**Hand-over note: motorised plastic ball valve for water-treatment skids**

The customer builds skids for pools and small waterworks. Their fitters turn valves by hand; they want the controller to do it. They need an electrically actuated plastic ball valve, 10,000 a year.

**Pipework**
- 2 in PVC pipe, 60.3 mm outside, solvent-cemented into sockets to ASTM D2467.
- Chlorinated water and dilute acid, 5 to 50 °C, 10 bar. No metal may touch the liquid.
- 20 m³/h at no more than 3.5 m/s.
- The valve must come out for service without cutting pipe.

**Room**
- Parallel lines at 150 mm centres, a valve in each, side by side.
- 250 mm along the pipe between fittings.
- The pipe axis is 66 mm above a rail, which offers two M6 screws 30 mm apart, across the pipe. The skid's hinged lid closes 320 mm above the rail.
- 4 kg at most.

**Control**
- 100 to 240 V AC; skids ship worldwide. The controller holds one live wire on for open, another for closed.
- A stroke takes 5 to 15 s: faster knocks the pipes, slower upsets dosing. Up to 40 strokes a day for ten years.
- If power fails, the valve stays where it is.
- Position must be visible on the valve and reported to the controller by contacts.
- Two cables, 7 to 13 mm thick.

**By hand**
- Fitters carry a 5 mm hex key. Ten turns at most for a stroke, the motor switched off meanwhile, and nothing broken if someone forces a jammed valve.

**Surroundings**
- Damp plant rooms, hosed down and sometimes flooded: IP67. The valve may stand idle for weeks, so condensation matters.

**Cost**
- Factory cost no more than €90.

**Our means**
- We mould and machine plastics and metals and do our own assembly. Our usual suppliers cover castings, forgings, extrusions, sheet metal, powder metal, rubber, springs, heat treatment, plating, electronics and catalogue parts.

## Design

## What the water asks of the motor

20 m³/h at 3.5 m/s needs a 45 mm bore. I take 50 mm, which gives 2.8 m/s.

With the valve shut, 10 bar presses the ball on its downstream seat. The seat touches the ball out to a radius of 30.9 mm, so the force is π × 30.9² × 1.0 = 3.0 kN. The seat's slope raises this to 4.1 kN. With a friction of 0.07 and a mean arm of 36 mm, turning takes about 10 N m; the seats' preload and the stem's O-rings add to that and have to be measured. A ball that has stood for weeks sticks harder, so everything from the gears to the ball is sized for 25 N m.

## Fitting between neighbours

| Choice | Taken | Rejected | Why it loses |
|---|---|---|---|
| Pipe joints | Union nuts on the valve, 122.4 mm across | 2 in flanges | 152 mm across, on lines 150 mm apart |
| | | Separate unions | Four more 38.1 mm sockets: 218 + 152 = 370 mm long |
| Way in for the ball | Carrier screwed into one end | Split body with M6 bolts | A flange of about 128 mm round the 104 mm barrel, 2 mm off the rail; bolted face to face, it can't adjust the seats' load |
| Actuator mount | 9 mm plate on the valve's flange | Open bracket, about 50 mm | 330 mm high, under a lid at 320 |
| Motor | 12 V DC gear motor with its own supply | Mains synchronous motor | One winding can't cover 100 to 240 V |
| Reduction | Three spur stages, 32:1 | One worm, 32:1 | At 50% efficiency, 0.5 × 32 × 0.5 = 8 N m |

The case is 145 × 120 mm, with its long side along the pipe. Cable glands leave one end wall and the hand/automatic selector sits in the other. Turned crosswise, those 175 mm would strike the next valve.

## Keeping 10 bar in plastic

Body, carrier and nuts are CPVC; ball, stem and connectors are PVC. Seats are PTFE and O-rings EPDM, so no metal is wetted.

- **Barrel.** At the carrier's O-ring the wall is 6.5 mm: 1.0 × 48.75 / 6.5 = 7.5 MPa hoop stress. PVC pipe is allowed only 5.5 MPa or so at 50 °C, CPVC about 9 MPa, hence the dearer plastic.
- **Seats.** An O-ring behind each presses it on the ball. Screwing in the carrier sets that load. The body's rim stops 1.5 mm short of the carrier's face, so the connector bears on the carrier and follows it in.
- **Stem.** It enters from inside. Its 32 mm collar is wider than the 25 mm bore, so pressure can't blow it out.
- **Connectors.** Pressure tries to dish the collar and open its face seal. The collar is 13.5 mm deep, cored between 24 webs, and another 24 webs stiffen the nut.

## From plastic stem to steel shaft

An 11 mm square suits a steel shaft. In PVC it would see 25,000 / (0.208 × 11³) = 90 MPa shear and break. The stem therefore has a 19 mm square, and a stainless coupling joins the two. The larger square sees 25,000 / (0.208 × 19³) = 18 MPa, a little more because it is cored. PVC bears that at 20 °C, but loses about a third of its strength by 50 °C. The stem must be proved at 25 N m there, and become CPVC if it yields.

The reaction returns through four lugs on the base plate, which sit in notches in the valve's flange: 25 / (4 × 0.024) = 260 N each. One pair is wider, so the actuator can't go on crosswise. Two claws only hold it down.

## Motor, key and stops

The stages are 21:51, 11:38 and 11:42. The motor's 0.5 N m gives 0.5 × 32 × 0.8 = 13 N m. A stroke is 8 motor turns, or 8 s at 60 rpm. The board is to hold the motor to 1.1 A, about 25 N m at the stem; its circuit, lamp included, isn't designed yet.

The key's pinion matches the motor's, so a stroke is also 8 key turns. A tolerance ring in that pinion slips at 1 N m, again about 25 N m at the stem, less what it takes to drag the motor round. A pin in a curved slot of the output wheel stops the ball 10° beyond each end.

Pushing the selector in 2.2 mm and turning it 90° works a switch that cuts the motor.

Two cams on the output shaft work four switches. One pair stops the motor; the other reports to the controller 8° earlier. A pointer under a window and a lamp show the position. Friction and gearing should hold the ball without power.

## A dry case at the price

A cast metal case would need machining and a coating. The €90 aim favours moulded plastic, with metal only in the deck that holds pins, bushes and motor. The deck also takes the earth and spreads the heater's warmth.

## Materials and processes

| Pieces | Material | Process | What it asks |
|---|---|---|---|
| Body, carrier, nuts; stem | CPVC; PVC | Moulded; threads and sealing faces machined | Draft, thick places cored |
| End connectors | PVC | Moulded | Coring open to the face |
| Ball | PVC | Turned, slot milled | Its 16 mm wall would sink if moulded |
| Seats | PTFE | Turned from tube | Plain ring |
| Housing | PBT-GF30 V0 | Moulded; rim milled, seats reamed, gland holes tapped | Even walls, cored bosses |
| Cover | PC V0 | Moulded, plug hole tapped | Draft |
| Window, light pipe | PC | Moulded | Clear material |
| Base plate, selector knob, access plug | PA6-GF30 | Moulded; plug thread turned | Slides for claws and knob |
| Cams; selector cam | PBT-GF30 V0; acetal | Moulded | Cored walls |
| Indicator and its stem | ABS V0 | Moulded | Two colours, two pieces |
| Cover seal; screw caps | EPDM; TPE | Moulded | Seam off the sealing lines |
| Deck | Aluminium A380 | Die cast, drilled, reamed, tapped | Draft, ribs |
| Gears | Sintered steel | Pressed; all but the key's pinion hardened | Straight walls |
| Coupling | Sintered stainless steel | Pressed | Few levels |
| Shafts | Stainless steel 303 | Turned, broached; output shaft also milled | Room for chips |
| Selector spring; nameplate | Stainless 304; PET | Wound; die cut | |
| Circuit board | FR4 | Etched and populated | |

Sintering serves the cost aim: no teeth are cut. Motor, switches, heater, glands, bushes, pins, tolerance rings, O-rings, inserts and screws are bought.

## Order of assembly

1. Seat, stem from inside, then ball into the body; carrier, connectors and nuts follow.
2. Inserts, lower bush, selector, pins, shafts and gears go into the housing.
3. The deck, with its motor, closes the gear room. Heater, board, cams, switches and indicator go on top.
4. Glands and base plate are fitted, then the finished cover.
5. The coupling sits on the stem and the actuator clips on.

## Check against the brief

| Target | Verdict |
|---|---|
| Pipe, 60.3 mm | Met: socket tapers from 60.75 to 60.05 mm, 38.1 deep. The connector is 72 mm outside, so the wall at the mouth is (72 − 60.75) / 2 = 5.6 mm, against ASTM D2467's 5.5 mm. At 69.2 mm outside it would be 4.2 mm, enough only for D2466 |
| 3.5 m/s | Met: 2.8 m/s |
| No wetted metal | Met |
| Chlorinated water, dilute acid | Usual service for CPVC, PVC, PTFE and EPDM, but not shown at 50 °C: the customer must name the acid and both strengths |
| Removal without cutting | Met: two unions |
| 10 bar at 50 °C | Missed over years at the face seals, though the barrel's 7.5 MPa is within CPVC's 9 MPa or so. Unless the nuts are retightened, creep is estimated, for nuts of PVC, to leave the closed end's face ring about 7% squeeze, from 22%. CPVC nuts creep less, but the collars are still PVC. To be tested. Collars and nuts must be stiffened until they stay tight without retightening; how far has to be worked out from both plastics' creep at 50 °C |
| 150 mm centres | Met: 122.4 mm wide |
| 250 mm length | Met: 218 mm |
| Rail and 320 mm lid | Met once the fitter sets M6 inserts in the 9 mm holes, 30 apart; nuts clear the rail by 4.8 mm; top at 289 mm, so the motor's new coupling must raise the cover by less than 320 − 289 = 31 mm |
| 4 kg | To be weighed: 640 cm³ of CPVC and 350 cm³ of PVC are 1.5 kg, the actuator an estimated 1.7 kg |
| 100 to 240 V | To be tested once the supply is designed: only the board's outline is drawn |
| 5 to 15 s | Met by calculation: 8 s unloaded, about 11 s against 10 N m |
| Ten years | To be tested: 146,000 strokes × 11 s = 450 motor hours, once the pinion has its bearings |
| Stays put without power | To be tested |
| Position shown and reported | Met once the board's circuit is designed, but the contacts report 8° before the end of the stroke. The ball is shut by then: it opens only 90 − 39.8 − 38.5 = 12° from closed |
| Cables | Met: two glands for 7 to 13 mm |
| Key, ten turns | To be tested: 8 turns by the gearing, with the key's long arm in the shaft, so that the other clears the window. The ball's 10 N m takes 10 / (32 × 0.8) = 0.4 N m of the clutch's 1 N m; whether the rest drags the motor round has to be measured |
| Motor off by hand | Missed: the selector cuts the motor, but nothing forces the fitter to turn it first, and a starting motor would swing the key. The access plug must work a second switch, which cuts the motor while the plug is out; its place beside shaft and motor, and how the plug reaches it, have to be worked out |
| Forced key | Missed as drawn: clutch slips at 1 N m, which already overloads the motor's shaft, as below. To be tested |
| IP67 | To be tested |
| Condensation | To be tested: the 10 kΩ heater gives 5 W at 230 V but only 1 W at 100 V |
| €90 | Not costed, which must be done before release, with tools spread over 10,000 a year; moulded case, sintered gears and bought motor serve it, while CPVC, the plug's switch and the pinion's bearings and coupling add to it |

Other weak spots, all still open:

- **Motor shaft.** The key's 1 N m puts 1 / 0.0084 = 119 N on each of two meshes, together up to about 240 N sideways for moments. The motor is rated for 50 N, and its own 0.5 N m already makes 0.5 / 0.0084 = 60 N. The motor's pinion must get two bearings of its own and a coupling to the motor, which take height under the cover. Their layout has to be worked out within the 31 mm left below the lid, and the endurance test must then prove them.
- **Power.** At the current limit the actuator draws about 20 W with its heater, and more in volt-amperes. The customer must say whether the controller can switch that.
- **Housing rim.** Glass fibres may bow it by an estimated 0.5 mm, hence the milling. First samples must confirm that it cleans up.
- **PVC and CPVC.** The valve must be kept from frost and knocks, also in shipping; the customer has yet to confirm it.

The model below still lacks three changes: stiffer collars and nuts, the plug's switch, and the pinion's bearings and coupling. All of them hold up its release: the first two guard people, and without the third the motor overloads its own shaft and a forced key can break the motor.

design.py (build123d, millimetres) builds the pieces and their assembly, and ends with product, the parts list, where each made piece names the folder of its shop programs. Its other words: bodies: what moves as one, the first standing still; joins: how the copies of a body hold; joints: a tree, each at 0 in the pose drawn; after: joints that move first; holds_by: the pair that keeps a setting, or hand, or load; flexible: thin and springy; stops: copies that meet at the end of a range; couples: gears, screws, belts and cables; followers: pushed along until they touch; springs: their two ends; cables: drawn only; order: each copy with the way it comes from, and how far; show: about six seconds of the product at work; stands: false if it is held, hung or bolted down; mounted: what a wall, door or bench holds; comes_out: pulls right out; yearly: how many are made in a year; spec: the ratings, loads, sizes and flows of such a product; turn: leaves its place by turning. Part 1 of 2:

FILE: design.py
import math

from build123d import *


AXIS_Z = 66  # pipe axis above the foot of the stand
SEAM_Z = 198  # joint of housing and cover
DRAFT = 1

# Valve: lengths from the ball's centre
BORE_R = 25
BALL_R, BALL_END = 41, 31.5
SLOT_W, SLOT_Z = 14.3, 31  # the ball's drive slot, which ends just outside the seats
SEAT_R, SEAT_FRONT, SEAT_BACK = 33, 27, 36  # the pocket
SEAT_INNER, SEAT_OUTER = BORE_R + 0.5, SEAT_R - 0.1
SEAT_RING, FACE_RING, CARRIER_RING, STEM_RING = (55, 3), (54, 3.5), (85, 3.5), (21, 2.5)  # O-rings, bore x cord
SQUEEZED, GROOVE_W = 0.78, 1.33  # depth and width of an O-ring's groove, in cords
BARREL_R, CHAMBER_R, ROOF_Z, FACE_X = 52, 45.2, 43.9, 57
RIM_X = FACE_X - 1.5  # the body ends short of the carrier, so that the connector follows the carrier in
UNION_D, UNION_PITCH, UNION_X = 110, 3, 42
CARRIER_D, CARRIER_PITCH, CARRIER_X = 98, 2, 44.5
SEAL_R, SEAL_X, CARRIER_GROOVE_X = 45.5, 29, 35
NECK_R, FLANGE_R, FLANGE_Z, FLANGE_T = 17.5, 26, 64, 7.5
NOTCH_R, NOTCHES = 19.5, [(45, 6), (135, 5)]  # angle and width of each pair: unequal, so that the actuator can't go on crosswise
STAND_W, STAND_L, STAND_PITCH, STAND_HOLE = 20, 60, 30, 9
STEM_R, STEM_SQUARE, STEM_TOP, STEM_GROOVES = 12.5, 19, 75, (51, 58.5)  # ISO 5211 square of 19; the stem bears 40 N m
FOOT_R, THRUST_Z, LEAD_L, LEAD_ANGLE = 16, 44.3, 2.5, 14  # the stem's collar, its seat, and the lead-in for its O-rings
NUT_R, NUT_IN, NUT_RIBS, NUT_OUT, NUT_FACE_R, NUT_BORE_R = 61.2, 34, 65, 77, 54, 37.8
FLUTES, FLUTE_W, FLUTE_DEEP = 12, 15, 1.7
WEBS, NUT_WEB_T, COLLAR_WEB_T = 24, 4, 2.2  # inside nut and collar, so that pressure can't dish them and open the face seal
COLLAR_R, COLLAR_X, END_X, END_R = 45, 70.5, 109, 36
COLLAR_FILLET, COLLAR_CORE, COLLAR_CORE_X = 1.5, (32.5, 39), 66  # the collar is cored from its face, outside the O-ring
SOCKET_MOUTH, SOCKET_D, SOCKET_DEEP = 60.75, 60.05, 38.1  # cement socket for 2 in pipe: ASTM D2467's bore at its steepest taper, and its wall

# Mount
PLATE_R, PLATE_T, PLATE_SCREW_R, PLATE_SCREW_Z = 29, 9, 22.5, 3
CLAW_W, CLAW_T, CLAW_ROOT, CLAW_ROOM = 28, 2.2, PLATE_T - 3, 3.5  # each holds about 1 kN
HOOK_Z, BARB, CLAW_NOSE = -FLANGE_T - 0.1, 1, 4.6
COUPLING_R, SQUARE, SQUARE_LEAD = 16, 11, 1.2  # ISO 5211 square of 11

# Case: heights from the seam
CASE_L, CASE_W, CASE_R, WALL = 145, 120, 6.5, 3
CORNERS = [(i * (CASE_L / 2 - CASE_R), j * (CASE_W / 2 - CASE_R)) for i in (-1, 1) for j in (-1, 1)]
HOUSING_OUT = [(0, CASE_L, CASE_W, CASE_R), (-10, 144.5, 117.5, CASE_R), (-21, 137, 114.8, 18), (-53, 128, 106.8, 18)]  # z, length, width, corner
COVER_OUT = [(0, CASE_L, CASE_W, CASE_R), (13, 144.2, 119.2, CASE_R), (40, 139, 113.5, CASE_R), (85, 124, 98, CASE_R)]
COVER_IN = [(-2.5, 135.2, 110.2, 8.2), (13, 134.6, 109.6, 8.4), (40, 132.4, 107, 8.9), (85, 118, 92, 12.5)]  # z, length, width, corner pillar
BELLY_Z, BELLY_R, MOUNT_Z = -52, 220, FLANGE_Z + AXIS_Z + PLATE_T - SEAM_Z
CROWN_Z, CROWN_R, LUG_Z, LUG_FLOOR, RECESS_R = 82, 290, 13, 4.5, 5.8
CORD, CORD_INSET, PIP_W, PIP_PITCH = 2, 2.45, 2.9, 24  # cover seal
PARTITION_X = 38  # shuts the gear room off from the well for the fitter's cables
GLAND_X, GLAND_Y, GLAND_Z, GLAND_D, GLAND_PITCH = 73.5, 20, -15.5, 20, 1.5
LABEL_L, LABEL_H, LABEL_R, LABEL_T, LABEL_Z = 40, 34, 1.5, 0.2, -21.5
CAP_R, CAP_DEEP, CAP_LIP_R, CAP_LIP_Z = 4.4, 4, 5.3, 0.7
WINDOW_R, WINDOW_RIM_R, WINDOW_RING, WINDOW_RISE, WINDOW_SKIRT = 15.5, 18.8, (31.5, 2), 7.5, 5.5
SPIGOT_R, SPIGOT_L, BEAD = WINDOW_RING[0] / 2, 2.5, 0.5  # the window's spigot, which carries its O-ring, and its snap bead
LAMP, LENS_R, PIPE_R, PIPE_END = (25, 25), 4, 2.2, 17
MANUAL, PLUG_Z, PLUG_R, PLUG_D, PLUG_PITCH, PLUG_HEAD, PLUG_RING = (-46, -35), 78, 8.5, 12, 1.5, 3, (12, 1.5)
SELECTOR = (-53, 33, -28.5)  # the spindle at the wall's inner face
KNOB_R, GRIP_H, SPINDLE_R, PUSH, SELECTOR_RING = 11, 7, 3.85, 2.2, (7.5, 1.5)  # the spindle slides in a DIN 988 shim ring of 8, also when damp has swollen it
WASHER_Z, SPRING_L, SPRING_D, SPRING_WIRE, LOCK_W, LOCK_H = 4, 7.5, 13.5, 0.9, 2.4, 3.7
SELECTOR_CAM_R, SELECTOR_CAM_H, SELECTOR_CAM_STEP, SELECTOR_LIFT = 8, 9.5, 4, 1.6
CLIP_R, CLIP_T, CLIP_Z, SPINDLE_END = 2.5, 0.7, -SELECTOR_CAM_H - 0.75, -11.8  # groove for a DIN 6799 clip of 5

# Gear train, run in a silicone grease
STAGES = [(0.8, 21, 51, 0), (1.25, 11, 38, 0.4), (1.5, 11, 42, 0.4)]  # module, pinion, wheel, profile shift
BACKLASH, PLAY = 0.16, 0.3
PINION_Z, FIRST_Z, SECOND_Z, WHEEL_Z = (-13.5, -6.5), (-20.3, -13, -7.5), (-30, -20, -14), (-30, -21)
FIRST_PIN, SECOND_PIN, PIN_SEAT, THRUST_T = (5, 30), (6, 40), 10, 1.6
MOTOR_BEARING, FIRST_RADIUS = 28, 39.5  # the motor's direction from the manual shaft; the first gear's distance from the output
STROKE, OVERTRAVEL, STOP = 90, 10, (22, 0)
SHAFT_Z, JOURNAL_R, BUSH_Z, SHAFT_RING = -53, 10, -36, (20, 2)
WHEEL_SEAT_R, WHEEL_FLATS, UPPER_R, SPINDLE_TOP, KEY_L, KEY_FLAT = 8, 13, 6, 58, 6, 3
MOTOR_R, MOTOR_FLAT, MOTOR_OFF, MOTOR_RING, MOTOR_BACK = 3, 2.5, 7, 15.5, 54.8
MANUAL_TOP, MANUAL_END, MANUAL_R, HEX_KEY = 64, -23, 4, 5
SLIP_R, SLIP_L = 3.5, 6  # the tolerance ring that spares stem, gears and stop from the key
DECK_Z, DECK_T, DECK_X, DECK_W = 3, 3.5, (-62, 43), 100
DECK_POSTS = [(-56, -23), (0, 44), (16, -42), (PARTITION_X, 22)]
EARTH, EARTH_Z = (7, -30), 6
HEATER, HEATER_HOLES, HEATER_FOOT, HEATER_TAG = (-51, 0), (15.9, 14.3), 2.4, (18, 5.5)

# Cams, switches and board
CAM_R, LOBE_R, CAM_BORE_R, CAM_HEX, CAM_HEX_H = 10, 12.6, 4, 12, 5
CAM_RING_R, CAM_RING_L = 4.5, 7  # the tolerance ring by which a cam grips the shaft
DWELL, SIGNAL_LEAD = 14, 8  # degrees: a lobe's top, the signal lobe's lead
SWITCH, SWITCH_Z, SWITCH_T, SWITCH_HOLES, SWITCH_TABS = (-26.9, 6.6), 21, 6.4, 9.5, (-8, 0.8, 8)
LEVER_HINGE, LEVER, LEVER_LIFT, LEVER_TRAVEL, ROLLER_R = (-8.6, 7.6), (16, 3.4), 12.5, 10.5, 2.4
OPERATES = 14.8  # from a switch's holes to its roller's top as it clicks; the lobe presses it halfway on to its stop at 14
CUTOUT, CUTOUT_T, CUTOUT_HOLES, CUTOUT_TABS = (SELECTOR[0] + 7.5, SELECTOR[1] - 13.7), 5.3, 13, (-4, 0, 4)  # the selector's switch
PLUNGER_FREE, PLUNGER_END = 7.2, 5.1  # from its holes; it clicks at 6.4, and the cam presses it to 5.7
BOARD_Z, BOARD_T, BOARD_HOLE = 13, 1.6, 3.2
BOARD_OUTLINE = [(43, -50, 6), (43, 51.5, 6), (-59, 51.5, 8), (-59, 20, 2), (-20, 20, 2), (-20, 14.5, 2), (15, 14.5, 2), (15, -50, 2)]  # x, y, corner
BOARD_POSTS = [(28, -44.5), (37, 31), (8.3, 33), (-53.5, 44)]
TRAVEL_PLUG = [(7.5 + 2.5 * k, 47) for k in range(6)]  # the pins of each plug
MOTOR_PLUG, SELECTOR_PLUG = [[(x + 2.5 * k, 47) for k in range(2)] for x in (26.3, 35)]
SIGNAL_PLUG = [(29.3, 15.8 - 3.96 * k) for k in range(6)]
HEATER_PLUG = [(-54.5, 25.5 + 7.92 * k) for k in range(2)]
EARTH_PAD = (31, -37)


def polar(r, angle, about=(0, 0)):
    return about[0] + r * math.cos(math.radians(angle)), about[1] + r * math.sin(math.radians(angle))


def bearing(a, b):
    return math.degrees(math.atan2(b[1] - a[1], b[0] - a[0]))


def meet(a, ra, b, rb):
    """The point ra from a and rb from b, on the left of the line from a to b."""
    d = math.dist(a, b)
    return polar(ra, bearing(a, b) + math.degrees(math.acos((ra**2 + d**2 - rb**2) / (2 * ra * d))), a)


def in_mesh(a, turn, teeth_a, b, teeth_b):
    """The turn of the gear at b whose teeth fall between those of the gear at a."""
    return bearing(b, a) + 180 / teeth_b - (turn - bearing(a, b)) * teeth_a / teeth_b


ORIGIN = (0, 0)
CENTRES = [m * (pinion + wheel) / 2 for m, pinion, wheel, _ in STAGES]
RATIOS = [wheel / pinion for _, pinion, wheel, _ in STAGES]
RATIO = math.prod(RATIOS)  # 32: a stroke takes 8 turns of the key, or 8 s unloaded and 11 s against 10 N m all the way
MOTOR = polar(STAGES[0][0] * STAGES[0][1], MOTOR_BEARING, MANUAL)
MOTOR_CENTRE = polar(MOTOR_OFF, MOTOR_BEARING, MOTOR)
MOTOR_SCREWS = [polar(MOTOR_RING, MOTOR_BEARING + a, MOTOR_CENTRE) for a in (0, 120, 240)]
FIRST = meet(MOTOR, CENTRES[0], ORIGIN, FIRST_RADIUS)
SECOND = meet(FIRST, CENTRES[1], ORIGIN, CENTRES[2])
SECOND_TURN = in_mesh(ORIGIN, 0, STAGES[2][2], SECOND, STAGES[2][1])
FIRST_TURN = in_mesh(SECOND, SECOND_TURN, STAGES[1][2], FIRST, STAGES[1][1])
MOTOR_TURN = in_mesh(FIRST, FIRST_TURN, STAGES[0][2], MOTOR, STAGES[0][1])
MANUAL_TURN = in_mesh(MOTOR, MOTOR_TURN, STAGES[0][1], MANUAL, STAGES[0][1])
DECK_UNDER = DECK_Z - DECK_T
UPPER_BUSH_Z = WHEEL_Z[1] + PLAY + 3
PLATE_SCREWS = [polar(PLATE_SCREW_R, a) for a in (-20, 20, 160, 200)]
SWITCH_SCREWS = [(SWITCH[0], SWITCH[1] + i * SWITCH_HOLES / 2) for i in (-1, 1)]
CUTOUT_SCREWS = [(CUTOUT[0] + i * CUTOUT_HOLES / 2, CUTOUT[1]) for i in (-1, 1)]
CUTOUT_Z = SELECTOR[2] - CUTOUT_T / 2
HEATER_SCREWS = [(HEATER[0] + i * HEATER_HOLES[0] / 2, HEATER[1] + i * HEATER_HOLES[1] / 2) for i in (-1, 1)]
CAMS_Z = SWITCH_Z + 2 * SWITCH_T  # where the two cams meet
CAM_H = 2 * SWITCH_T + CAM_HEX_H
PIVOT = (SWITCH[0] + LEVER_HINGE[1], SWITCH[1] - LEVER_HINGE[0])
INDICATOR_Z = CROWN_Z - 0.5
KNOB_Z = WASHER_Z + 1 + SPRING_L
SHOULDER_Z = FLANGE_Z + 0.5


def roller(r):
    """Where a lever's roller lies when it is r from the cam shaft."""
    return meet(ORIGIN, r, PIVOT, math.hypot(*LEVER))


LIFTED = LOBE_R + ROLLER_R
TRIPPED = -SWITCH[0] - OPERATES + ROLLER_R
RUN_ON = math.degrees(math.acos(CAM_R / LOBE_R) - math.acos((CAM_R + ROLLER_R) / TRIPPED))  # from the click to the lobe's top
LEVER_REST = LEVER_LIFT - 90
LEVER_TURNS = [bearing(PIVOT, roller(r)) - bearing(ORIGIN, LEVER) for r in (TRIPPED, LIFTED)] + [LEVER_REST] * 2
CLOSE_CAM_TURN = bearing(ORIGIN, roller(TRIPPED)) + RUN_ON + DWELL / 2
OPEN_CAM_TURN = bearing(ORIGIN, roller(TRIPPED)) - RUN_ON - DWELL / 2 - STROKE


def turned(*points):
    """A body of revolution about z, from (r, z) corners; a third number rounds the corner."""
    with BuildPart() as body:
        with BuildSketch(Plane.XZ) as section:
            Polygon(*[p[:2] for p in points], align=None)
            for p in points:
                if len(p) > 2:
                    fillet(section.vertices().sort_by_distance(p[:2])[0], p[2])
        revolve(axis=Axis.Z)
    return body.part


def ring(inner, outer, z0, z1):
    return turned((inner, z0), (outer, z0), (outer, z1), (inner, z1))


def post(r, tip, root, draft=DRAFT):
    """A boss of radius r at its tip, which grows toward its root; with negative draft, a cored hole from its mouth."""
    return turned((0, tip), (r, tip), (r + abs(root - tip) * math.tan(math.radians(draft)), root), (0, root))


def rib(a, b, tip, root, t=2, draft=DRAFT):
    """A rib from a to b, t thick at its tip."""
    with BuildPart() as web:
        with BuildSketch(Plane.XY.offset(tip)):
            SlotArc(Edge.make_line(a, b), t)
        extrude(amount=root - tip, taper=-draft)
    return web.part


def cap(r, z, rise):
    """A spherical cap of radius r on the plane z."""
    with BuildPart() as dome:
        with BuildSketch(Plane.XZ):
            with BuildLine():
                Polyline((0, z + rise), (0, z), (r, z))
                TangentArc((0, z + rise), (r, z), tangent=(1, 0))
            make_face()
        revolve(axis=Axis.Z)
    return dome.part


def face_groove(size, z, way):
    """The groove of an O-ring in the face at z."""
    middle, half = sum(size) / 2, size[1] * GROOVE_W / 2
    return ring(middle - half, middle + half, z, z + way * size[1] * SQUEEZED)


def gland_sizes(size, bore_r, z):
    """The floor and the ends of an O-ring's groove about z, on a shaft that runs in bore_r."""
    width = round(size[1] * GROOVE_W, 1)
    return bore_r - size[1] * SQUEEZED, (z - width / 2, z + width / 2)


def shaft_groove(size, bore_r, z):
    floor, ends = gland_sizes(size, bore_r, z)
    return ring(floor, bore_r + 1, *ends)


def pockets(r, width, count, span, z0, z1):
    """A ring of curved pockets that are cored from z0 to z1."""
    with BuildPart() as cores:
        with BuildSketch(Plane.XY.offset(z0)):
            for k in range(count):
                SlotArc(Edge.make_circle(r, start_angle=360 / count * k - span / 2, end_angle=360 / count * k + span / 2), width)
        extrude(amount=z1 - z0, taper=DRAFT)
    return cores.part


def flatted(r, across):
    """A circle with two flats, which face x."""
    with BuildSketch() as outline:
        Circle(r)
        Rectangle(across, 3 * r, mode=Mode.INTERSECT)
    return outline.sketch


def squared(r, across):
    """A circle with four flats."""
    return flatted(r, across) & Rot(0, 0, 90) * flatted(r, across)


def dee(r, flat):
    """A circle with one flat, which faces +y."""
    with BuildSketch() as outline:
        Circle(r)
        with Locations((0, flat + r)):
            Rectangle(3 * r, 2 * r, mode=Mode.SUBTRACT)
    return outline.sketch


def rounded(length, width, r):
    with BuildSketch() as outline:
        RectangleRounded(length, width, r)
    return outline.sketch


def hexagon(across):
    with BuildSketch() as outline:
        RegularPolygon(across / 2, 6, major_radius=False)
    return outline.sketch


def prism(outline, z0, z1, taper=0):
    with BuildPart() as body:
        with BuildSketch(Plane.XY.offset(z0)):
            add(outline)
        extrude(amount=z1 - z0, taper=taper)
    return body.part


ALONG_X, AGAINST_X = (0, 90, 0), (0, -90, 0)


# ---- Valve


CARRIER_MINOR_R = CARRIER_D / 2 - 0.55 * CARRIER_PITCH
SEAL_BORE = [(CHAMBER_R + 0.1, SEAL_X - 1), (SEAL_R, SEAL_X), (SEAL_R, CARRIER_X - 6.5), (SEAL_R + 0.9, CARRIER_X - 4), (CARRIER_MINOR_R, CARRIER_X - 2), (CARRIER_MINOR_R, CARRIER_X)]
LEAD_R = STEM_R + LEAD_L * math.tan(math.radians(LEAD_ANGLE))


def union_outside(end):
    return [(UNION_D / 2 - 2, end), (UNION_D / 2, end - 2), (UNION_D / 2, UNION_X), (BARREL_R, UNION_X - 3.5)]


def body_bore():
    """The waterway, the seat's pocket and the ball's chamber, along z."""
    return turned((0, -FACE_X), (BORE_R + 0.4, -FACE_X), (BORE_R, -SEAT_BACK - 3), (BORE_R, -SEAT_BACK), (SEAT_R, -SEAT_BACK), (SEAT_R + 0.1, -SEAT_FRONT),
                  (CHAMBER_R - 0.5, -SEAT_FRONT, 3), *SEAL_BORE, (CARRIER_D / 2, CARRIER_X), (CARRIER_D / 2, FACE_X), (0, FACE_X))


def end_cores(outer, inset):
    """Eight pockets that core out the dry side of a seat's wall, along z; round the seat they are `inset` narrower."""
    floor = SEAT_FRONT + 5
    with BuildPart() as cores:
        add(turned((SEAT_R - 0.5, FACE_X), (SEAT_R - 0.25, SEAT_BACK + 5.5), (SEAT_R + 4, SEAT_BACK + 2), (SEAT_R + 4.1, floor), (outer - inset - 0.1, floor), (outer - inset, SEAT_BACK + 3), (outer - 0.2, SEAT_BACK + 6), (outer, FACE_X)))
        with PolarLocations(0, 8, 22.5):
            add(rib((BORE_R, 0), (BARREL_R, 0), FACE_X, SEAT_FRONT, 2.2, 0.6), mode=Mode.SUBTRACT)
    return cores.part


def notch_outlines(inner, length, play=0):
    """The flange's notches or, less their play, the base plate's lugs."""
    with BuildSketch() as slots:
        for angle, width in NOTCHES:
            with PolarLocations(inner + length / 2, 2, angle):
                SlotOverall(length, width - play)
    return slots.sketch

def body_blank():
    """All but the stem's bore."""
    under = FLANGE_Z - FLANGE_T
    with BuildPart() as body:
        add(turned((0, RIM_X), *union_outside(RIM_X), *[(r, -x) for r, x in union_outside(FACE_X)[::-1]], (0, -FACE_X)), rotation=ALONG_X)
        add(turned((0, 0), (NECK_R, 0), (NECK_R, under - 0.2, 1.5), (FLANGE_R, under), (FLANGE_R - 0.1, FLANGE_Z - 1), (FLANGE_R - 1, FLANGE_Z), (0, FLANGE_Z)))
        add(prism(rounded(CLAW_W + 1, 2 * FLANGE_R, 1), under, FLANGE_Z, DRAFT))  # straight edges for the claws
        with BuildSketch(Plane.XY.offset(-AXIS_Z)):  # stand
            SlotOverall(STAND_L, STAND_W, rotation=90)
            with GridLocations(0, STAND_PITCH, 1, 2):  # holes for the fitter's M6 inserts, and pockets
                Circle(STAND_HOLE / 2, mode=Mode.SUBTRACT)
            with GridLocations(0, STAND_L - 11.5, 1, 2):
                RectangleRounded(11, 5.5, 2.5, mode=Mode.SUBTRACT)
            RectangleRounded(14.5, 16.5, 1.5, mode=Mode.SUBTRACT)
        extrude(amount=AXIS_Z / 2, taper=-0.7)
        add(body_bore(), rotation=ALONG_X, mode=Mode.SUBTRACT)
        with BuildSketch(Plane.XZ):  # flat roof for the stem's foot, which also makes up for the stem's bore
            Polygon((-SEAT_FRONT - 1, ROOF_Z), (SEAT_FRONT - 3, ROOF_Z), (SEAT_FRONT + 2, CHAMBER_R + 1), (-SEAT_FRONT - 1, CHAMBER_R + 1), align=None)
        extrude(amount=FOOT_R + 3, both=True)
        for cut in (face_groove(SEAT_RING, SEAT_BACK, 1), face_groove(FACE_RING, FACE_X, -1), end_cores(47.8, 0.5)):
            add(cut, rotation=AGAINST_X, mode=Mode.SUBTRACT)
        add(prism(notch_outlines(NOTCH_R, 12), FLANGE_Z, under - 1, DRAFT), mode=Mode.SUBTRACT)
    return body.part

def make_body():
    with BuildPart() as body:
        add(body_blank())
        add(turned((0, BALL_R), (FOOT_R + 0.3, BALL_R), (FOOT_R + 0.3, THRUST_Z), (LEAD_R, THRUST_Z), (STEM_R, THRUST_Z + LEAD_L), (STEM_R, FLANGE_Z), (0, FLANGE_Z)), mode=Mode.SUBTRACT)
    return body.part


def make_ball():
    """Closed: the bore lies along y, the slot along the pipe."""
    with BuildPart() as ball:
        Sphere(BALL_R, rotation=(90, 90, 0))
        Box(3 * BALL_R, 2 * BALL_END, 3 * BALL_R, mode=Mode.INTERSECT)
        Cylinder(BORE_R, 3 * BALL_R, rotation=(90, 0, 0), mode=Mode.SUBTRACT)
        with Locations((0, 0, SLOT_Z + 5)):
            Box(3 * BALL_R, SLOT_W, 10, mode=Mode.SUBTRACT)
    return ball.part


def make_seat():
    with BuildPart() as seat:
        add(ring(SEAT_INNER, SEAT_OUTER, SEAT_FRONT, SEAT_BACK - 0.1))
        Sphere(BALL_R, mode=Mode.SUBTRACT)
    return seat.part


CARRIER_NOSE = [(SEAL_R - 3, SEAT_FRONT), (SEAL_R - 2.9, SEAL_X - 1)]
CARRIER_OUTSIDE = [(SEAL_R - 0.1, SEAL_X + 1.5), (SEAL_R - 0.1, CARRIER_X - 1.5), (CARRIER_D / 2, CARRIER_X + 2), (CARRIER_D / 2, FACE_X)]


def make_seat_carrier():
    with BuildPart() as carrier:
        add(turned((BORE_R + 0.4, FACE_X), (BORE_R, SEAT_BACK), (SEAT_R, SEAT_BACK), (SEAT_R + 0.1, SEAT_FRONT), *CARRIER_NOSE, *CARRIER_OUTSIDE))
        add(shaft_groove(CARRIER_RING, SEAL_R, CARRIER_GROOVE_X), mode=Mode.SUBTRACT)
        add(face_groove(SEAT_RING, SEAT_BACK, 1), mode=Mode.SUBTRACT)
        add(face_groove(FACE_RING, FACE_X, -1), mode=Mode.SUBTRACT)
        add(end_cores(41.6, 1.8), mode=Mode.SUBTRACT)  # they also take the lugs of the adjusting tool
    return carrier.part


FOOT_Z, FOOT_TOP = BALL_R + 0.3, THRUST_Z - 0.1


def make_stem():
    with BuildPart() as stem:
        add(ring(0, FOOT_R, FOOT_Z, FOOT_TOP))
        add(prism(flatted(FOOT_R - 0.1, SLOT_W - 0.1), FOOT_Z, SLOT_Z + 0.3, 0.55), rotation=(0, 0, 90))
        add(ring(0, STEM_R - 0.1, FOOT_TOP, SHOULDER_Z))
        add(prism(squared(STEM_R - 0.1, STEM_SQUARE + 0.1), SHOULDER_Z, STEM_TOP, 0.55))
        for z in STEM_GROOVES:
            add(shaft_groove(STEM_RING, STEM_R, z), mode=Mode.SUBTRACT)
        add(post(5.2, STEM_TOP, THRUST_Z, -0.55), mode=Mode.SUBTRACT)  # cored from both ends
        with GridLocations(8.5, 0, 3, 1):
            add(post(2.6, SLOT_Z, FOOT_Z - 1, -DRAFT), mode=Mode.SUBTRACT)
    return stem.part


def make_end_connector():
    stop = END_X - SOCKET_DEEP
    inner, outer = COLLAR_CORE
    with BuildPart() as cores:
        add(turned((inner, FACE_X), (inner + 0.15, COLLAR_CORE_X, 1), (outer - 0.15, COLLAR_CORE_X, 1), (outer, FACE_X)))
        with PolarLocations(0, WEBS):
            add(rib((BORE_R, 0), (COLLAR_R, 0), FACE_X, COLLAR_X, COLLAR_WEB_T), mode=Mode.SUBTRACT)
    with BuildPart() as connector:
        add(turned((BORE_R, FACE_X), (COLLAR_R, FACE_X), (COLLAR_R - 0.15, COLLAR_X, 0.5), (END_R + 1.2, COLLAR_X, COLLAR_FILLET), (END_R + 1.1, NUT_OUT + 1), (END_R + 0.4, NUT_OUT + 3),
                   (END_R, END_X, 1), (SOCKET_MOUTH / 2 + 0.7, END_X), (SOCKET_MOUTH / 2, END_X - 0.7), (SOCKET_D / 2, stop), (BORE_R + 0.2, stop)))
        add(cores.part, mode=Mode.SUBTRACT)
    return connector.part


NUT_MINOR_R, NUT_THREAD_END = UNION_D / 2 - 0.55 * UNION_PITCH, FACE_X + 1
NUT_WEB_X = NUT_THREAD_END + UNION_PITCH


def make_union_nut():
    floor = NUT_R - FLUTE_DEEP
    with BuildPart() as nut:
        add(turned((UNION_D / 2, NUT_IN), (NUT_R, NUT_IN, 2), (NUT_R - 0.5, NUT_RIBS - 2), (floor - 0.6, NUT_RIBS), (floor - 0.8, NUT_OUT - 5, 5), (NUT_FACE_R, NUT_OUT, 3), (NUT_BORE_R, NUT_OUT),
                   (NUT_BORE_R + 0.15, COLLAR_X + 1), (NUT_BORE_R + 1.15, COLLAR_X), (NUT_MINOR_R - 0.55, COLLAR_X, COLLAR_FILLET), (NUT_MINOR_R - 0.4, NUT_WEB_X), (NUT_MINOR_R, NUT_WEB_X), (NUT_MINOR_R, NUT_THREAD_END), (UNION_D / 2, NUT_THREAD_END)))
        with PolarLocations(0, WEBS):
            add(rib((COLLAR_R + 0.7 + NUT_WEB_T / 2, 0), (UNION_D / 2, 0), NUT_WEB_X, COLLAR_X, NUT_WEB_T))
        with BuildSketch(Plane.XY.offset(NUT_IN + 4)):  # flutes
            with PolarLocations(floor + 4, FLUTES, 180 / FLUTES):
                RectangleRounded(8, FLUTE_W, 1.5)
        extrude(amount=NUT_OUT - NUT_IN, taper=-0.7, mode=Mode.SUBTRACT)
    return nut.part


# ---- Mount


CLAW_Y = FLANGE_R + 0.1


def make_base_plate():
    """Its underside lies on the valve's flange at z = 0; the claws hang from its top."""
    tip, end, sunk = FLANGE_R - BARB, HOOK_Z - CLAW_NOSE, PLATE_SCREW_Z
    with BuildPart() as plate:
        with BuildSketch(Plane.XY.offset(PLATE_T)):
            Circle(PLATE_R)
            RectangleRounded(CLAW_W + 2, 2 * PLATE_R, 1)
            Circle(COUPLING_R + 0.5, mode=Mode.SUBTRACT)
        extrude(amount=-PLATE_T, taper=DRAFT)
        with BuildSketch(Plane.YZ):  # room for the claws to bend
            Polygon((CLAW_Y - CLAW_ROOM, 0), (PLATE_R, 0), (PLATE_R, CLAW_ROOT), (CLAW_Y - CLAW_ROOM, CLAW_ROOT), align=None)
            mirror(about=Plane.YZ)
        extrude(amount=PLATE_R, both=True, mode=Mode.SUBTRACT)
        with BuildSketch(Plane.YZ) as claws:
            Polygon((CLAW_Y - 0.7, CLAW_ROOT), (CLAW_Y, CLAW_ROOT - 1), (CLAW_Y, HOOK_Z), (tip, HOOK_Z), (tip + 0.02, HOOK_Z - 0.6), (CLAW_Y + 0.4, end), (CLAW_Y + CLAW_T - 0.4, end), (CLAW_Y + CLAW_T, CLAW_ROOT), align=None)
            mirror(about=Plane.YZ)
        add(extrude(claws.sketch, CLAW_W / 2, both=True, mode=Mode.PRIVATE) & prism(rounded(CLAW_W, 3 * PLATE_R, 1), CLAW_ROOT, end, DRAFT))
        add(prism(notch_outlines(NOTCH_R + 0.2, 9, 0.2), 0, 1 - FLANGE_T, DRAFT))  # lugs, which take the torque
        with PolarLocations(PLATE_SCREW_R, 4, 45):  # cored over the lugs, between the screws and behind the claws
            add(post(4, PLATE_T, 2.5, -DRAFT), mode=Mode.SUBTRACT)
        with PolarLocations(PLATE_SCREW_R, 2):
            add(prism(rounded(8.5, 3.4, 1), PLATE_T, 2.5, DRAFT), mode=Mode.SUBTRACT)
        with GridLocations(0, 39, 1, 2):
            add(prism(rounded(17, 2.2, 1), 0, CLAW_ROOT, DRAFT), mode=Mode.SUBTRACT)
        with Locations(*PLATE_SCREWS):
            add(turned((0, 0), (4.7, 0), (4.6, sunk + 0.2), (2.25, sunk + 2.55), (2.25, PLATE_T), (0, PLATE_T)), mode=Mode.SUBTRACT)
    return plate.part


COUPLING_TOP = SEAM_Z + SHAFT_Z - AXIS_Z - PLAY


def coupling_square(inset=0):
    return rounded(SQUARE - 0.1 - 2 * inset, SQUARE - 0.1 - 2 * inset, 1 - inset / 2)


def make_coupling():
    """Heights from the ball's centre."""
    nose = COUPLING_TOP + SQUARE - SQUARE_LEAD
    with BuildPart() as coupling:
        add(ring(0, COUPLING_R, SHOULDER_Z + 0.5, COUPLING_TOP))
        add(prism(coupling_square(), COUPLING_TOP, nose))
        add(lofted([(nose, 0.2), (nose + SQUARE_LEAD, SQUARE_LEAD)], coupling_square, True))  # lead-in
        add(prism(squared(STEM_R + 0.1, STEM_SQUARE + 0.25), SHOULDER_Z, STEM_TOP), mode=Mode.SUBTRACT)
    return coupling.part


# ---- Case


def rim(length, width, pillar):
    """An outline that passes inside the four corner screws."""
    with BuildSketch() as outline:
        Rectangle(length, width)
        with Locations(*[Location(at, bearing(ORIGIN, at)) for at in CORNERS]):
            Circle(pillar, mode=Mode.SUBTRACT)
        fillet(outline.vertices(), 1.5)
    return outline.sketch


def notches(r):
    """The four corners, cut back to r round their screws."""
    with BuildSketch() as corners:
        with Locations(*[(x + math.copysign(10 - r, x), y + math.copysign(10 - r, y)) for x, y in CORNERS]):
            RectangleRounded(20, 20, r)
    return corners.sketch


def seal_line(inset):
    with BuildSketch() as outline:
        Rectangle(CASE_L - 2 * inset, CASE_W - 2 * inset)
        add(notches(3.4 + inset), mode=Mode.SUBTRACT)
        fillet(outline.vertices().group_by(lambda v: abs(v.X))[-1] + outline.vertices().group_by(lambda v: abs(v.Y))[-1], 5.3 - inset)
    return outline.sketch


def lofted(rows, outline, ruled):
    with BuildPart() as body:
        for z, *sizes in rows:
            with BuildSketch(Plane.XY.offset(z)):
                add(outline(*sizes))
        loft(ruled=ruled)
    return body.part


def tub(inset):
    return lofted([(z, length - 2 * inset, width - 2 * inset, r - inset) for z, length, width, r in HOUSING_OUT], rounded, True)


def belly(inset):
    with BuildPart() as drum:
        with Locations((0, 0, BELLY_Z + BELLY_R)):
            Cylinder(BELLY_R - inset, 2 * CASE_W, rotation=(90, 0, 0))
    return drum.part


AT_SELECTOR = Location(SELECTOR, AGAINST_X)
AT_GLANDS = [Location((GLAND_X, i * GLAND_Y, GLAND_Z), ALONG_X) for i in (-1, 1)]
PINS = [(FIRST, FIRST_PIN[0], FIRST_Z[0]), (SECOND, SECOND_PIN[0], SECOND_Z[0] - THRUST_T), (STOP, SECOND_PIN[0], BUSH_Z)]  # place, diameter, top of its boss
HOUSING_REAMED = [(at, d - 0.03, top) for at, d, top in PINS] + [(MANUAL, 2 * MOTOR_FLAT + 0.03, PINION_Z[0] - PLAY)]
BUSH_R, BUSH_FOOT, INSERT_R = JOURNAL_R + 3, BUSH_Z - 12, 2.53  # the inserts are sold for a hole of 5


def floor_z(x):
    return BELLY_Z + BELLY_R - math.sqrt((BELLY_R - WALL) ** 2 - x**2)


def arch(r):
    """A boss of the end wall, carried down to the floor so that the core draws; its face looks along +x."""
    with BuildPart() as boss:
        with BuildSketch(Plane.YZ):
            Circle(r)
            Polygon((-r, 0), (-r - 0.3, -25), (r + 0.3, -25), (r, 0), align=None)
        extrude(amount=-20)
    return boss.part


def partition(foot):
    """It ends just under the deck, and is notched for the cover's lip."""
    with BuildPart() as wall:
        add(rib((PARTITION_X, -CASE_W / 2), (PARTITION_X, CASE_W / 2), DECK_UNDER - 0.2, foot, 1.5, 0.6))
        with Locations(*[(PARTITION_X, i * CASE_W / 2) for i in (-1, 1)]):
            Box(6, 12, 6, mode=Mode.SUBTRACT)
    return wall.part


def housing_room():
    """The inside of the housing, less what stands on its floor."""
    foot, (sx, sy, sz) = BELLY_Z - 1, SELECTOR
    solids = [post(JOURNAL_R + 6.5, BUSH_Z, foot), partition(foot)]
    solids += [Pos(at) * post(5, PINION_Z[0] - PLAY, foot) for at in (MANUAL, MOTOR)]  # neither pinion can drop out of mesh
    solids += [Pos(at) * post(d / 2 + 3, top, foot, 0.6) for at, d, top in PINS]
    solids += [Pos(at) * post(4.6, DECK_UNDER, foot, 0.6) for at in DECK_POSTS]
    solids += [Pos(at) * post(3, CUTOUT_Z, foot, 0.6) for at in CUTOUT_SCREWS]
    solids += [rib(*[polar(12, bearing(ORIGIN, at) + a, at) for a in (-90, 90)], top - 1.5, foot, 1.8) for at, _, top in PINS[1:]]  # along the teeth's and the stop's force
    solids += [rib(ORIGIN, at, BUSH_Z - 1, foot, 1.8) for at in (FIRST, SECOND, MANUAL, *DECK_POSTS[1:])]
    solids += [rib(at, to, -8, foot, 1.4, 0.6) for at, to in zip(DECK_POSTS, [(-CASE_L / 2, DECK_POSTS[0][1]), (0, CASE_W / 2), (DECK_POSTS[2][0], -CASE_W / 2)])]
    solids += [Location((sx - depth, sy, sz), (0, -0.6, 0)) * arch(r) for depth, r in ((0.1, 9.5), (7, KNOB_R + 2.5))]  # the selector's bearing
    solids += [Pos(sx, sy) * prism(rounded(2 * LOCK_H, LOCK_W, 0.3), sz - 5.2, foot, -0.6)]  # the rib that locks it
    with BuildPart() as room:
        add(tub(WALL))
        add(prism(seal_line(CORD_INSET + 1.1), 0, foot, 0.6), mode=Mode.INTERSECT)
        add(belly(WALL), mode=Mode.INTERSECT)
        for solid in solids:
            add(solid, mode=Mode.SUBTRACT)
    return room.part


def housing_cores():
    """The holes that are cored from above."""
    seal_r, seal_z = JOURNAL_R + SHAFT_RING[1] * SQUEEZED, BUSH_FOOT - 2.7
    cores = [turned((0, BUSH_Z), (BUSH_R - 0.2, BUSH_Z), (BUSH_R - 0.35, BUSH_FOOT), (seal_r, BUSH_FOOT), (seal_r, seal_z), (JOURNAL_R + 0.25, seal_z), (JOURNAL_R + 0.25, SHAFT_Z), (0, SHAFT_Z))]
    deep = [(at, d / 2 - 0.15, top) for at, d, top in HOUSING_REAMED] + [(at, INSERT_R, DECK_UNDER) for at in DECK_POSTS] + [(MOTOR, MOTOR_R + 0.35, PINION_Z[0] - PLAY)]
    cores += [Pos(at) * post(r, top, floor_z(at[0]) + 0.5, -0.55) for at, r, top in deep]
    cores += [Pos(at) * post(INSERT_R, 0, -20, -0.55) & tub(2.2) for at in CORNERS]
    return cores + [Pos(at) * post(1.25, CUTOUT_Z, CUTOUT_Z - 10, -0.55) for at in CUTOUT_SCREWS]


def selector_pocket():
    seal_r = SPINDLE_R + SELECTOR_RING[1] * SQUEEZED
    return turned((0, 0), (SPINDLE_R + 0.12, 0), (SPINDLE_R + 0.12, 2), (seal_r, 2), (seal_r, WASHER_Z), (6.95, WASHER_Z), (6.95, WASHER_Z + 1), (7.3, WASHER_Z + 1.5), (7.4, 9),
                  (KNOB_R + 0.5, 9), (KNOB_R + 0.7, KNOB_Z + 8), (0, KNOB_Z + 8))


def housing_moulding():
    with BuildPart() as housing:
        add(tub(0))
        add(belly(0), mode=Mode.INTERSECT)
        fillet(housing.faces().sort_by(Axis.Z)[0].edges(), 4)
        add(turned((PLATE_R, MOUNT_Z), (PLATE_R + 1.6, BELLY_Z + 3), (PLATE_R - 2.6, BELLY_Z + 3), (PLATE_R - 2.3, MOUNT_Z)))
        add(post(COUPLING_R + 3.2, MOUNT_Z, BELLY_Z + 2))  # hub and bosses inside the skirt
        with Locations(*PLATE_SCREWS):
            add(post(5.4, MOUNT_Z, BELLY_Z + 3))
            add(post(INSERT_R, MOUNT_Z, BELLY_Z + 1.5, -0.55), mode=Mode.SUBTRACT)
        add(turned((0, MOUNT_Z), (COUPLING_R + 1.2, MOUNT_Z), (COUPLING_R + 1, BELLY_Z + 0.8), (JOURNAL_R + 4, BELLY_Z + 0.8), (JOURNAL_R + 3.5, SHAFT_Z), (0, SHAFT_Z)), mode=Mode.SUBTRACT)
        with Locations(AT_SELECTOR):
            add(post(KNOB_R + 2.5, KNOB_Z + 2, 7))
        with Locations(*AT_GLANDS):
            add(post(13, 0, -9))
        add(housing_room(), mode=Mode.SUBTRACT)
        add(housing_cores(), mode=Mode.SUBTRACT)
        add(AT_SELECTOR * selector_pocket(), mode=Mode.SUBTRACT)
        add(Pos(SELECTOR[0] - 4.5, SELECTOR[1]) * prism(rounded(4.5, 15, 1), BELLY_Z, SELECTOR[2] - 9.5, DRAFT), mode=Mode.SUBTRACT)  # cored from below
        with Locations(*AT_GLANDS):
            add(post(GLAND_D / 2 - 1, 0, -11, -DRAFT), mode=Mode.SUBTRACT)
    return housing.part


def make_housing():
    with BuildPart() as housing:
        add(housing_moulding())
        add(post(BUSH_R - 0.03, BUSH_Z, BUSH_FOOT, 0), mode=Mode.SUBTRACT)
        add([Pos(at) * post(d / 2, top, top - PIN_SEAT, 0) for at, d, top in HOUSING_REAMED], mode=Mode.SUBTRACT)
        with Locations(*AT_GLANDS):
            add(post(GLAND_D / 2, 0, -11, 0), mode=Mode.SUBTRACT)
    return housing.part


def crown(inset):
    with BuildPart() as ball:
        with Locations((0, 0, CROWN_Z - CROWN_R)):
            Sphere(CROWN_R - inset, rotation=(0, 90, 0))
    return ball.part


LAMP_Z, LAMP_FOOT, PLUG_THREAD, PLUG_FOOT = CROWN_Z - 1.5, CROWN_Z - 11, PLUG_Z - 6, PLUG_Z - 14


def cover_room():
    with BuildPart() as room:
        add(lofted(COVER_IN, rim, False))
        add(crown(WALL), mode=Mode.INTERSECT)
        add(post(WINDOW_R + 4, CROWN_Z - WINDOW_SKIRT, CROWN_Z), mode=Mode.SUBTRACT)
        add(Pos(MANUAL) * post(PLUG_R + 0.7, PLUG_FOOT, CROWN_Z), mode=Mode.SUBTRACT)
        add(Pos(LAMP) * post(PIPE_R + 1.8, LAMP_FOOT, CROWN_Z), mode=Mode.SUBTRACT)
    return room.part

def cover_holes():
    """For window, access plug, lamp and corner screws."""
    seal_r, low = SPIGOT_R + WINDOW_RING[1] * GROOVE_W, CROWN_Z - WINDOW_RING[1] * SQUEEZED
    lip_r, lip_z = SPIGOT_R - BEAD + 0.1, CROWN_Z - SPIGOT_L - 0.1
    seat, plug_low = PLUG_Z - PLUG_HEAD + 0.5, PLUG_Z - PLUG_HEAD + 0.5 - PLUG_RING[1] * SQUEEZED
    return [turned((0, CROWN_Z + 1), (seal_r, CROWN_Z + 1), (seal_r, low), (SPIGOT_R + 0.15, low), (SPIGOT_R + 0.13, lip_z),
                   (lip_r + 0.03, lip_z - 1), (lip_r, CROWN_Z - WINDOW_SKIRT), (0, CROWN_Z - WINDOW_SKIRT)),
            Pos(MANUAL) * turned((0, PLUG_Z), (PLUG_R + 0.3, PLUG_Z), (PLUG_R + 0.25, seat), (7.9, seat), (7.9, plug_low),
                                 (6.35, plug_low), (6.3, PLUG_THREAD), (5.1, PLUG_THREAD), (5, PLUG_FOOT), (0, PLUG_FOOT)),
            Pos(LAMP) * post(PIPE_R + 0.05, LAMP_Z, LAMP_FOOT, -0.55),
            *[Pos(at) * turned((0, LUG_Z), (4.3, LUG_Z), (4.2, LUG_FLOOR), (2.25, LUG_FLOOR), (2.25, 0), (0, 0)) for at in CORNERS]]

def cover_moulding():
    with BuildPart() as cover:
        add(lofted(COVER_OUT, rounded, False))
        add(crown(0), mode=Mode.INTERSECT)
        fillet(cover.faces().sort_by(Axis.Z)[-1].edges(), 5)
        add(prism(notches(RECESS_R), LUG_Z, CROWN_Z, -DRAFT), mode=Mode.SUBTRACT)
        add(post(WINDOW_R + 4, CROWN_Z + 0.01, CROWN_Z - 2, 30))
        add(Pos(MANUAL) * post(PLUG_R + 2.2, PLUG_Z, PLUG_Z - 5.5, 15))
        add(Pos(LAMP) * post(4.5, LAMP_Z, LAMP_Z - 2, 20))
        inner, outer = [seal_line(CORD_INSET + i * CORD * GROOVE_W / 2) for i in (1, -1)]
        add(prism(inner, 0, COVER_IN[0][0]))  # centring lip and seal groove
        add(prism(outer - inner, 0, CORD * 0.75), mode=Mode.SUBTRACT)
        add(cover_room(), mode=Mode.SUBTRACT)
        add(cover_holes(), mode=Mode.SUBTRACT)
        with BuildSketch(Plane.XY.offset(CROWN_Z)):  # ticks for closed and open
            with PolarLocations(WINDOW_R + 8.5, 2, -90, STROKE, endpoint=True):
                Rectangle(4, 1)
        extrude(amount=-1.6, mode=Mode.SUBTRACT)
    return cover.part


def make_cover():
    with BuildPart() as cover:
        add(cover_moulding())
        with Locations(MANUAL):  # tapped for the access plug
            add(post(PLUG_D / 2, PLUG_Z, PLUG_FOOT, 0), mode=Mode.SUBTRACT)
    return cover.part


def make_screw_cap():
    """It seats at z = 0; a nail goes under its lip."""
    top = CAP_LIP_Z + 1
    return turned((2.9, -CAP_DEEP), (CAP_R - 0.07, -CAP_DEEP), (CAP_R, 0), (CAP_R + 0.3, 0), (CAP_R + 0.3, CAP_LIP_Z), (CAP_LIP_R, CAP_LIP_Z), (CAP_LIP_R, top, 0.5), (0, top), (0, 0.2), (2.8, 0.2))


def make_cover_seal():
    """Moulded to the shape of its groove, in which its pips hold it while the cover is turned over."""
    path = seal_line(CORD_INSET).wire()
    with BuildPart() as seal:
        with BuildSketch(Plane(path @ 0, z_dir=path % 0)):
            Circle(CORD / 2)
        sweep(path=path)
        with GridLocations(PIP_PITCH, CASE_W - 2 * CORD_INSET, 5, 2):
            Box(1.5, PIP_W, 1)
        with GridLocations(CASE_L - 2 * CORD_INSET, PIP_PITCH, 2, 4):
            Box(PIP_W, 1.5, 1)
    return seal.part


def make_window():
    """Its flange lies on the cover at z = 0; the bead, no wider than the spigot, snaps under the cover's collar."""
    low, neck = -WINDOW_SKIRT - 0.05, SPIGOT_R - BEAD
    with BuildPart() as window:
        add(turned((0, 1.5), (WINDOW_RIM_R - 0.1, 1.5, 0.6), (WINDOW_RIM_R, 0), (SPIGOT_R, 0), (SPIGOT_R, -SPIGOT_L), (neck, -SPIGOT_L),
                   (neck, low), (SPIGOT_R, low), (SPIGOT_R, low - 0.4), (neck - 0.3, low - 2), (0, low - 2)))
        add(cap(WINDOW_R + 0.5, 1.5, WINDOW_RISE))
        add(post(WINDOW_R - 1.3, low - 2, 1, -DRAFT), mode=Mode.SUBTRACT)
        add(cap(WINDOW_R - 1.6, 1, WINDOW_RISE - 1), mode=Mode.SUBTRACT)
    return window.part


def pointer(gap=0):
    with BuildSketch() as arrow:
        Circle(3 + gap)
        Polygon((-3 - gap, 0), (-3 - gap, -8), (-0.6 - gap, -11 - gap), (0.6 + gap, -11 - gap), (3 + gap, -8), (3 + gap, 0), align=None)
    return arrow.sketch


DIAL_R, DIAL_RISE = WINDOW_R - 2.3, 6.5


def dial_hollow():
    return cap(DIAL_R - 1.5, 0, DIAL_RISE - 1.6)


def make_indicator():
    with BuildPart() as dial:
        add(cap(DIAL_R, 1, DIAL_RISE - 1))
        add(ring(0, DIAL_R, 0, 1))
        add(dial_hollow(), mode=Mode.SUBTRACT)
        add(prism(pointer(0.1), 0, DIAL_RISE + 1), mode=Mode.SUBTRACT)
    return dial.part


def make_indicator_stem():
    """Keyed on the output shaft; its pointer is the key of the indicator, which lies on z = 0."""
    foot, seat = SPINDLE_TOP - KEY_L - INDICATOR_Z, SPINDLE_TOP - INDICATOR_Z
    with BuildPart() as stem:
        add(prism(pointer(), 0, DIAL_RISE + 1, 0.6))
        add(cap(DIAL_R, 1, DIAL_RISE - 0.8), mode=Mode.INTERSECT)
        add(prism(pointer(), 0, 1, 0.6))
        add(ring(0, DIAL_R, -1.6, 0))
        add(post(CAM_BORE_R + 1.5, foot, -1, 0.6))
        add(prism(dee(CAM_BORE_R, KEY_FLAT + 0.02), foot, seat, 0.55), mode=Mode.SUBTRACT)
        add(post(2.9, seat, -1.6, -0.6), mode=Mode.SUBTRACT)
        add(post(1.6, -1.6, 4, -DRAFT), mode=Mode.SUBTRACT)
    return stem.part


def make_light_pipe():
    with BuildPart() as pipe:
        add(turned((0, PIPE_END - LAMP_Z), (PIPE_R - 0.6, PIPE_END - LAMP_Z), (PIPE_R, 0), (LENS_R, 0), (LENS_R, 0.8), (0, 0.8)))
        add(cap(LENS_R, 0.8, 2))
    return pipe.part


PLUG_TIP, PLUG_RELIEF, PLUG_CORE_R = -10.5, (-4.25, -1.6), 5
PLUG_FLAT = PLUG_R - 0.35  # keeps the gate's vestige off the cover's recess


def make_access_plug():
    with BuildPart() as plug:
        add(turned((2.8, PLUG_TIP), (PLUG_CORE_R, PLUG_TIP), (PLUG_D / 2, PLUG_TIP + 1), (PLUG_D / 2, 0), (PLUG_R, 0), (PLUG_R - 0.05, PLUG_HEAD, 0.6), (0, PLUG_HEAD), (0, -1), (2.6, -1)))
        add(ring(PLUG_CORE_R, PLUG_R, *PLUG_RELIEF), mode=Mode.SUBTRACT)
        split(bisect_by=Plane.YZ.offset(PLUG_FLAT), keep=Keep.BOTTOM)
        with BuildSketch(Plane.XY.offset(PLUG_HEAD)):  # screwdriver slot
            Rectangle(11, 1.6)
        extrude(amount=-1.6, taper=DRAFT, mode=Mode.SUBTRACT)
    return plug.part


def make_selector_knob():
    with BuildPart() as knob:
        add(turned((0, -3.8), (SPINDLE_R - 0.06, -3.8), (SPINDLE_R + 0.05, WASHER_Z + 1 + PUSH), (5.2, WASHER_Z + 1 + PUSH), (5.3, KNOB_Z), (KNOB_R, KNOB_Z), (KNOB_R - 0.05, KNOB_Z + 2, 0.6), (0, KNOB_Z + 2)))
        add(prism(dee(SPINDLE_R - 0.06, KEY_FLAT), -3.8, SPINDLE_END, 0.6))
        add(ring(CLIP_R, SPINDLE_R, CLIP_Z, -SELECTOR_CAM_H), mode=Mode.SUBTRACT)
        with BuildSketch(Plane.XY.offset(KNOB_Z + 2)) as blade:  # arched grip, which narrows toward the mode that is set
            Polygon((-2, 9.5), (-2, -6), (-0.8, -10), (0.8, -10), (2, -6), (2, 9.5), align=None)
        add(extrude(blade.sketch, GRIP_H, taper=3, mode=Mode.PRIVATE) & cap(KNOB_R - 0.2, KNOB_Z + 2, GRIP_H))
        add(post(1.4, SPINDLE_END, KNOB_Z - 1, -0.55), mode=Mode.SUBTRACT)
    return knob.part


def make_selector_cam():
    """Two notches lock on the housing's rib; in the manual one the round rim presses the switch."""
    with BuildPart() as cam:
        add(post(SELECTOR_CAM_R, 0, -SELECTOR_CAM_H, 0))
        with Locations((0, SELECTOR_LIFT - SELECTOR_CAM_R - 1, -SELECTOR_CAM_STEP - 3)):
            Box(12, 2, 6, mode=Mode.SUBTRACT)
        add(post(SPINDLE_R + 0.1, 0, -SELECTOR_CAM_STEP, -0.6), mode=Mode.SUBTRACT)
        add(prism(dee(SPINDLE_R, KEY_FLAT + 0.05), -SELECTOR_CAM_STEP, -SELECTOR_CAM_H, 0.6), mode=Mode.SUBTRACT)
        with PolarLocations(SELECTOR_CAM_R, 2, 180, 90, endpoint=True):
            Box(12, LOCK_W + 0.3, 2 * SELECTOR_CAM_STEP, mode=Mode.SUBTRACT)
        with Locations((-SELECTOR_CAM_R, -SELECTOR_CAM_R)):
            Box(2 * SELECTOR_CAM_R, 2 * SELECTOR_CAM_R, 4, mode=Mode.SUBTRACT)
    return cam.part


def make_selector_spring():
    return ring(SPRING_D / 2 - SPRING_WIRE, SPRING_D / 2, 0, SPRING_L)


def make_nameplate():
    return prism(rounded(LABEL_L, LABEL_H, LABEL_R), 0, LABEL_T)


# ---- Drive


def teeth(module, count, shift):
    """An involute outline of 20 degrees with a tooth on +x."""
    pressure, pitch = math.radians(20), module * count / 2
    base, tip, root = pitch * math.cos(pressure), pitch + module * (1 + shift), pitch - module * (1.25 - shift)
    involute = lambda a: math.tan(a) - a
    thick = module * (math.pi / 2 + 2 * shift * math.tan(pressure)) - BACKLASH / 2
    half = lambda r: math.degrees(thick / (2 * pitch) + involute(pressure) - involute(math.acos(min(1, base / r))))
    radii = [root + module * 0.25 + (tip - root - module * 0.25) * k / 4 for k in range(5)]
    with BuildSketch() as outline:
        with BuildLine():
            for k in range(count):
                a, step = 360 / count * k, 360 / count
                for side in (-1, 1):
                    Spline(*[polar(r, a + side * half(r)) for r in radii])
                ThreePointArc(polar(tip, a - half(tip)), polar(tip, a), polar(tip, a + half(tip)))
                ThreePointArc(polar(radii[0], a + half(radii[0])), polar(root, a + step / 2), polar(radii[0], a + step - half(radii[0])))
        make_face()
    return outline.sketch


def pinion_teeth(stage):
    module, count, _, shift = STAGES[stage]
    return teeth(module, count, shift)


def wheel_teeth(stage):
    module, _, count, shift = STAGES[stage]
    return teeth(module, count, -shift)


def make_pinion():
    with BuildPart() as pinion:
        add(prism(pinion_teeth(0), *PINION_Z))
        add(prism(dee(MOTOR_R + 0.05, MOTOR_FLAT + 0.05), *PINION_Z), mode=Mode.SUBTRACT)  # the flat drives; retaining compound holds it while the deck goes on
    return pinion.part


def make_manual_pinion():
    with BuildPart() as pinion:
        add(prism(pinion_teeth(0), *PINION_Z))
        add(ring(0, SLIP_R, *PINION_Z), mode=Mode.SUBTRACT)
    return pinion.part
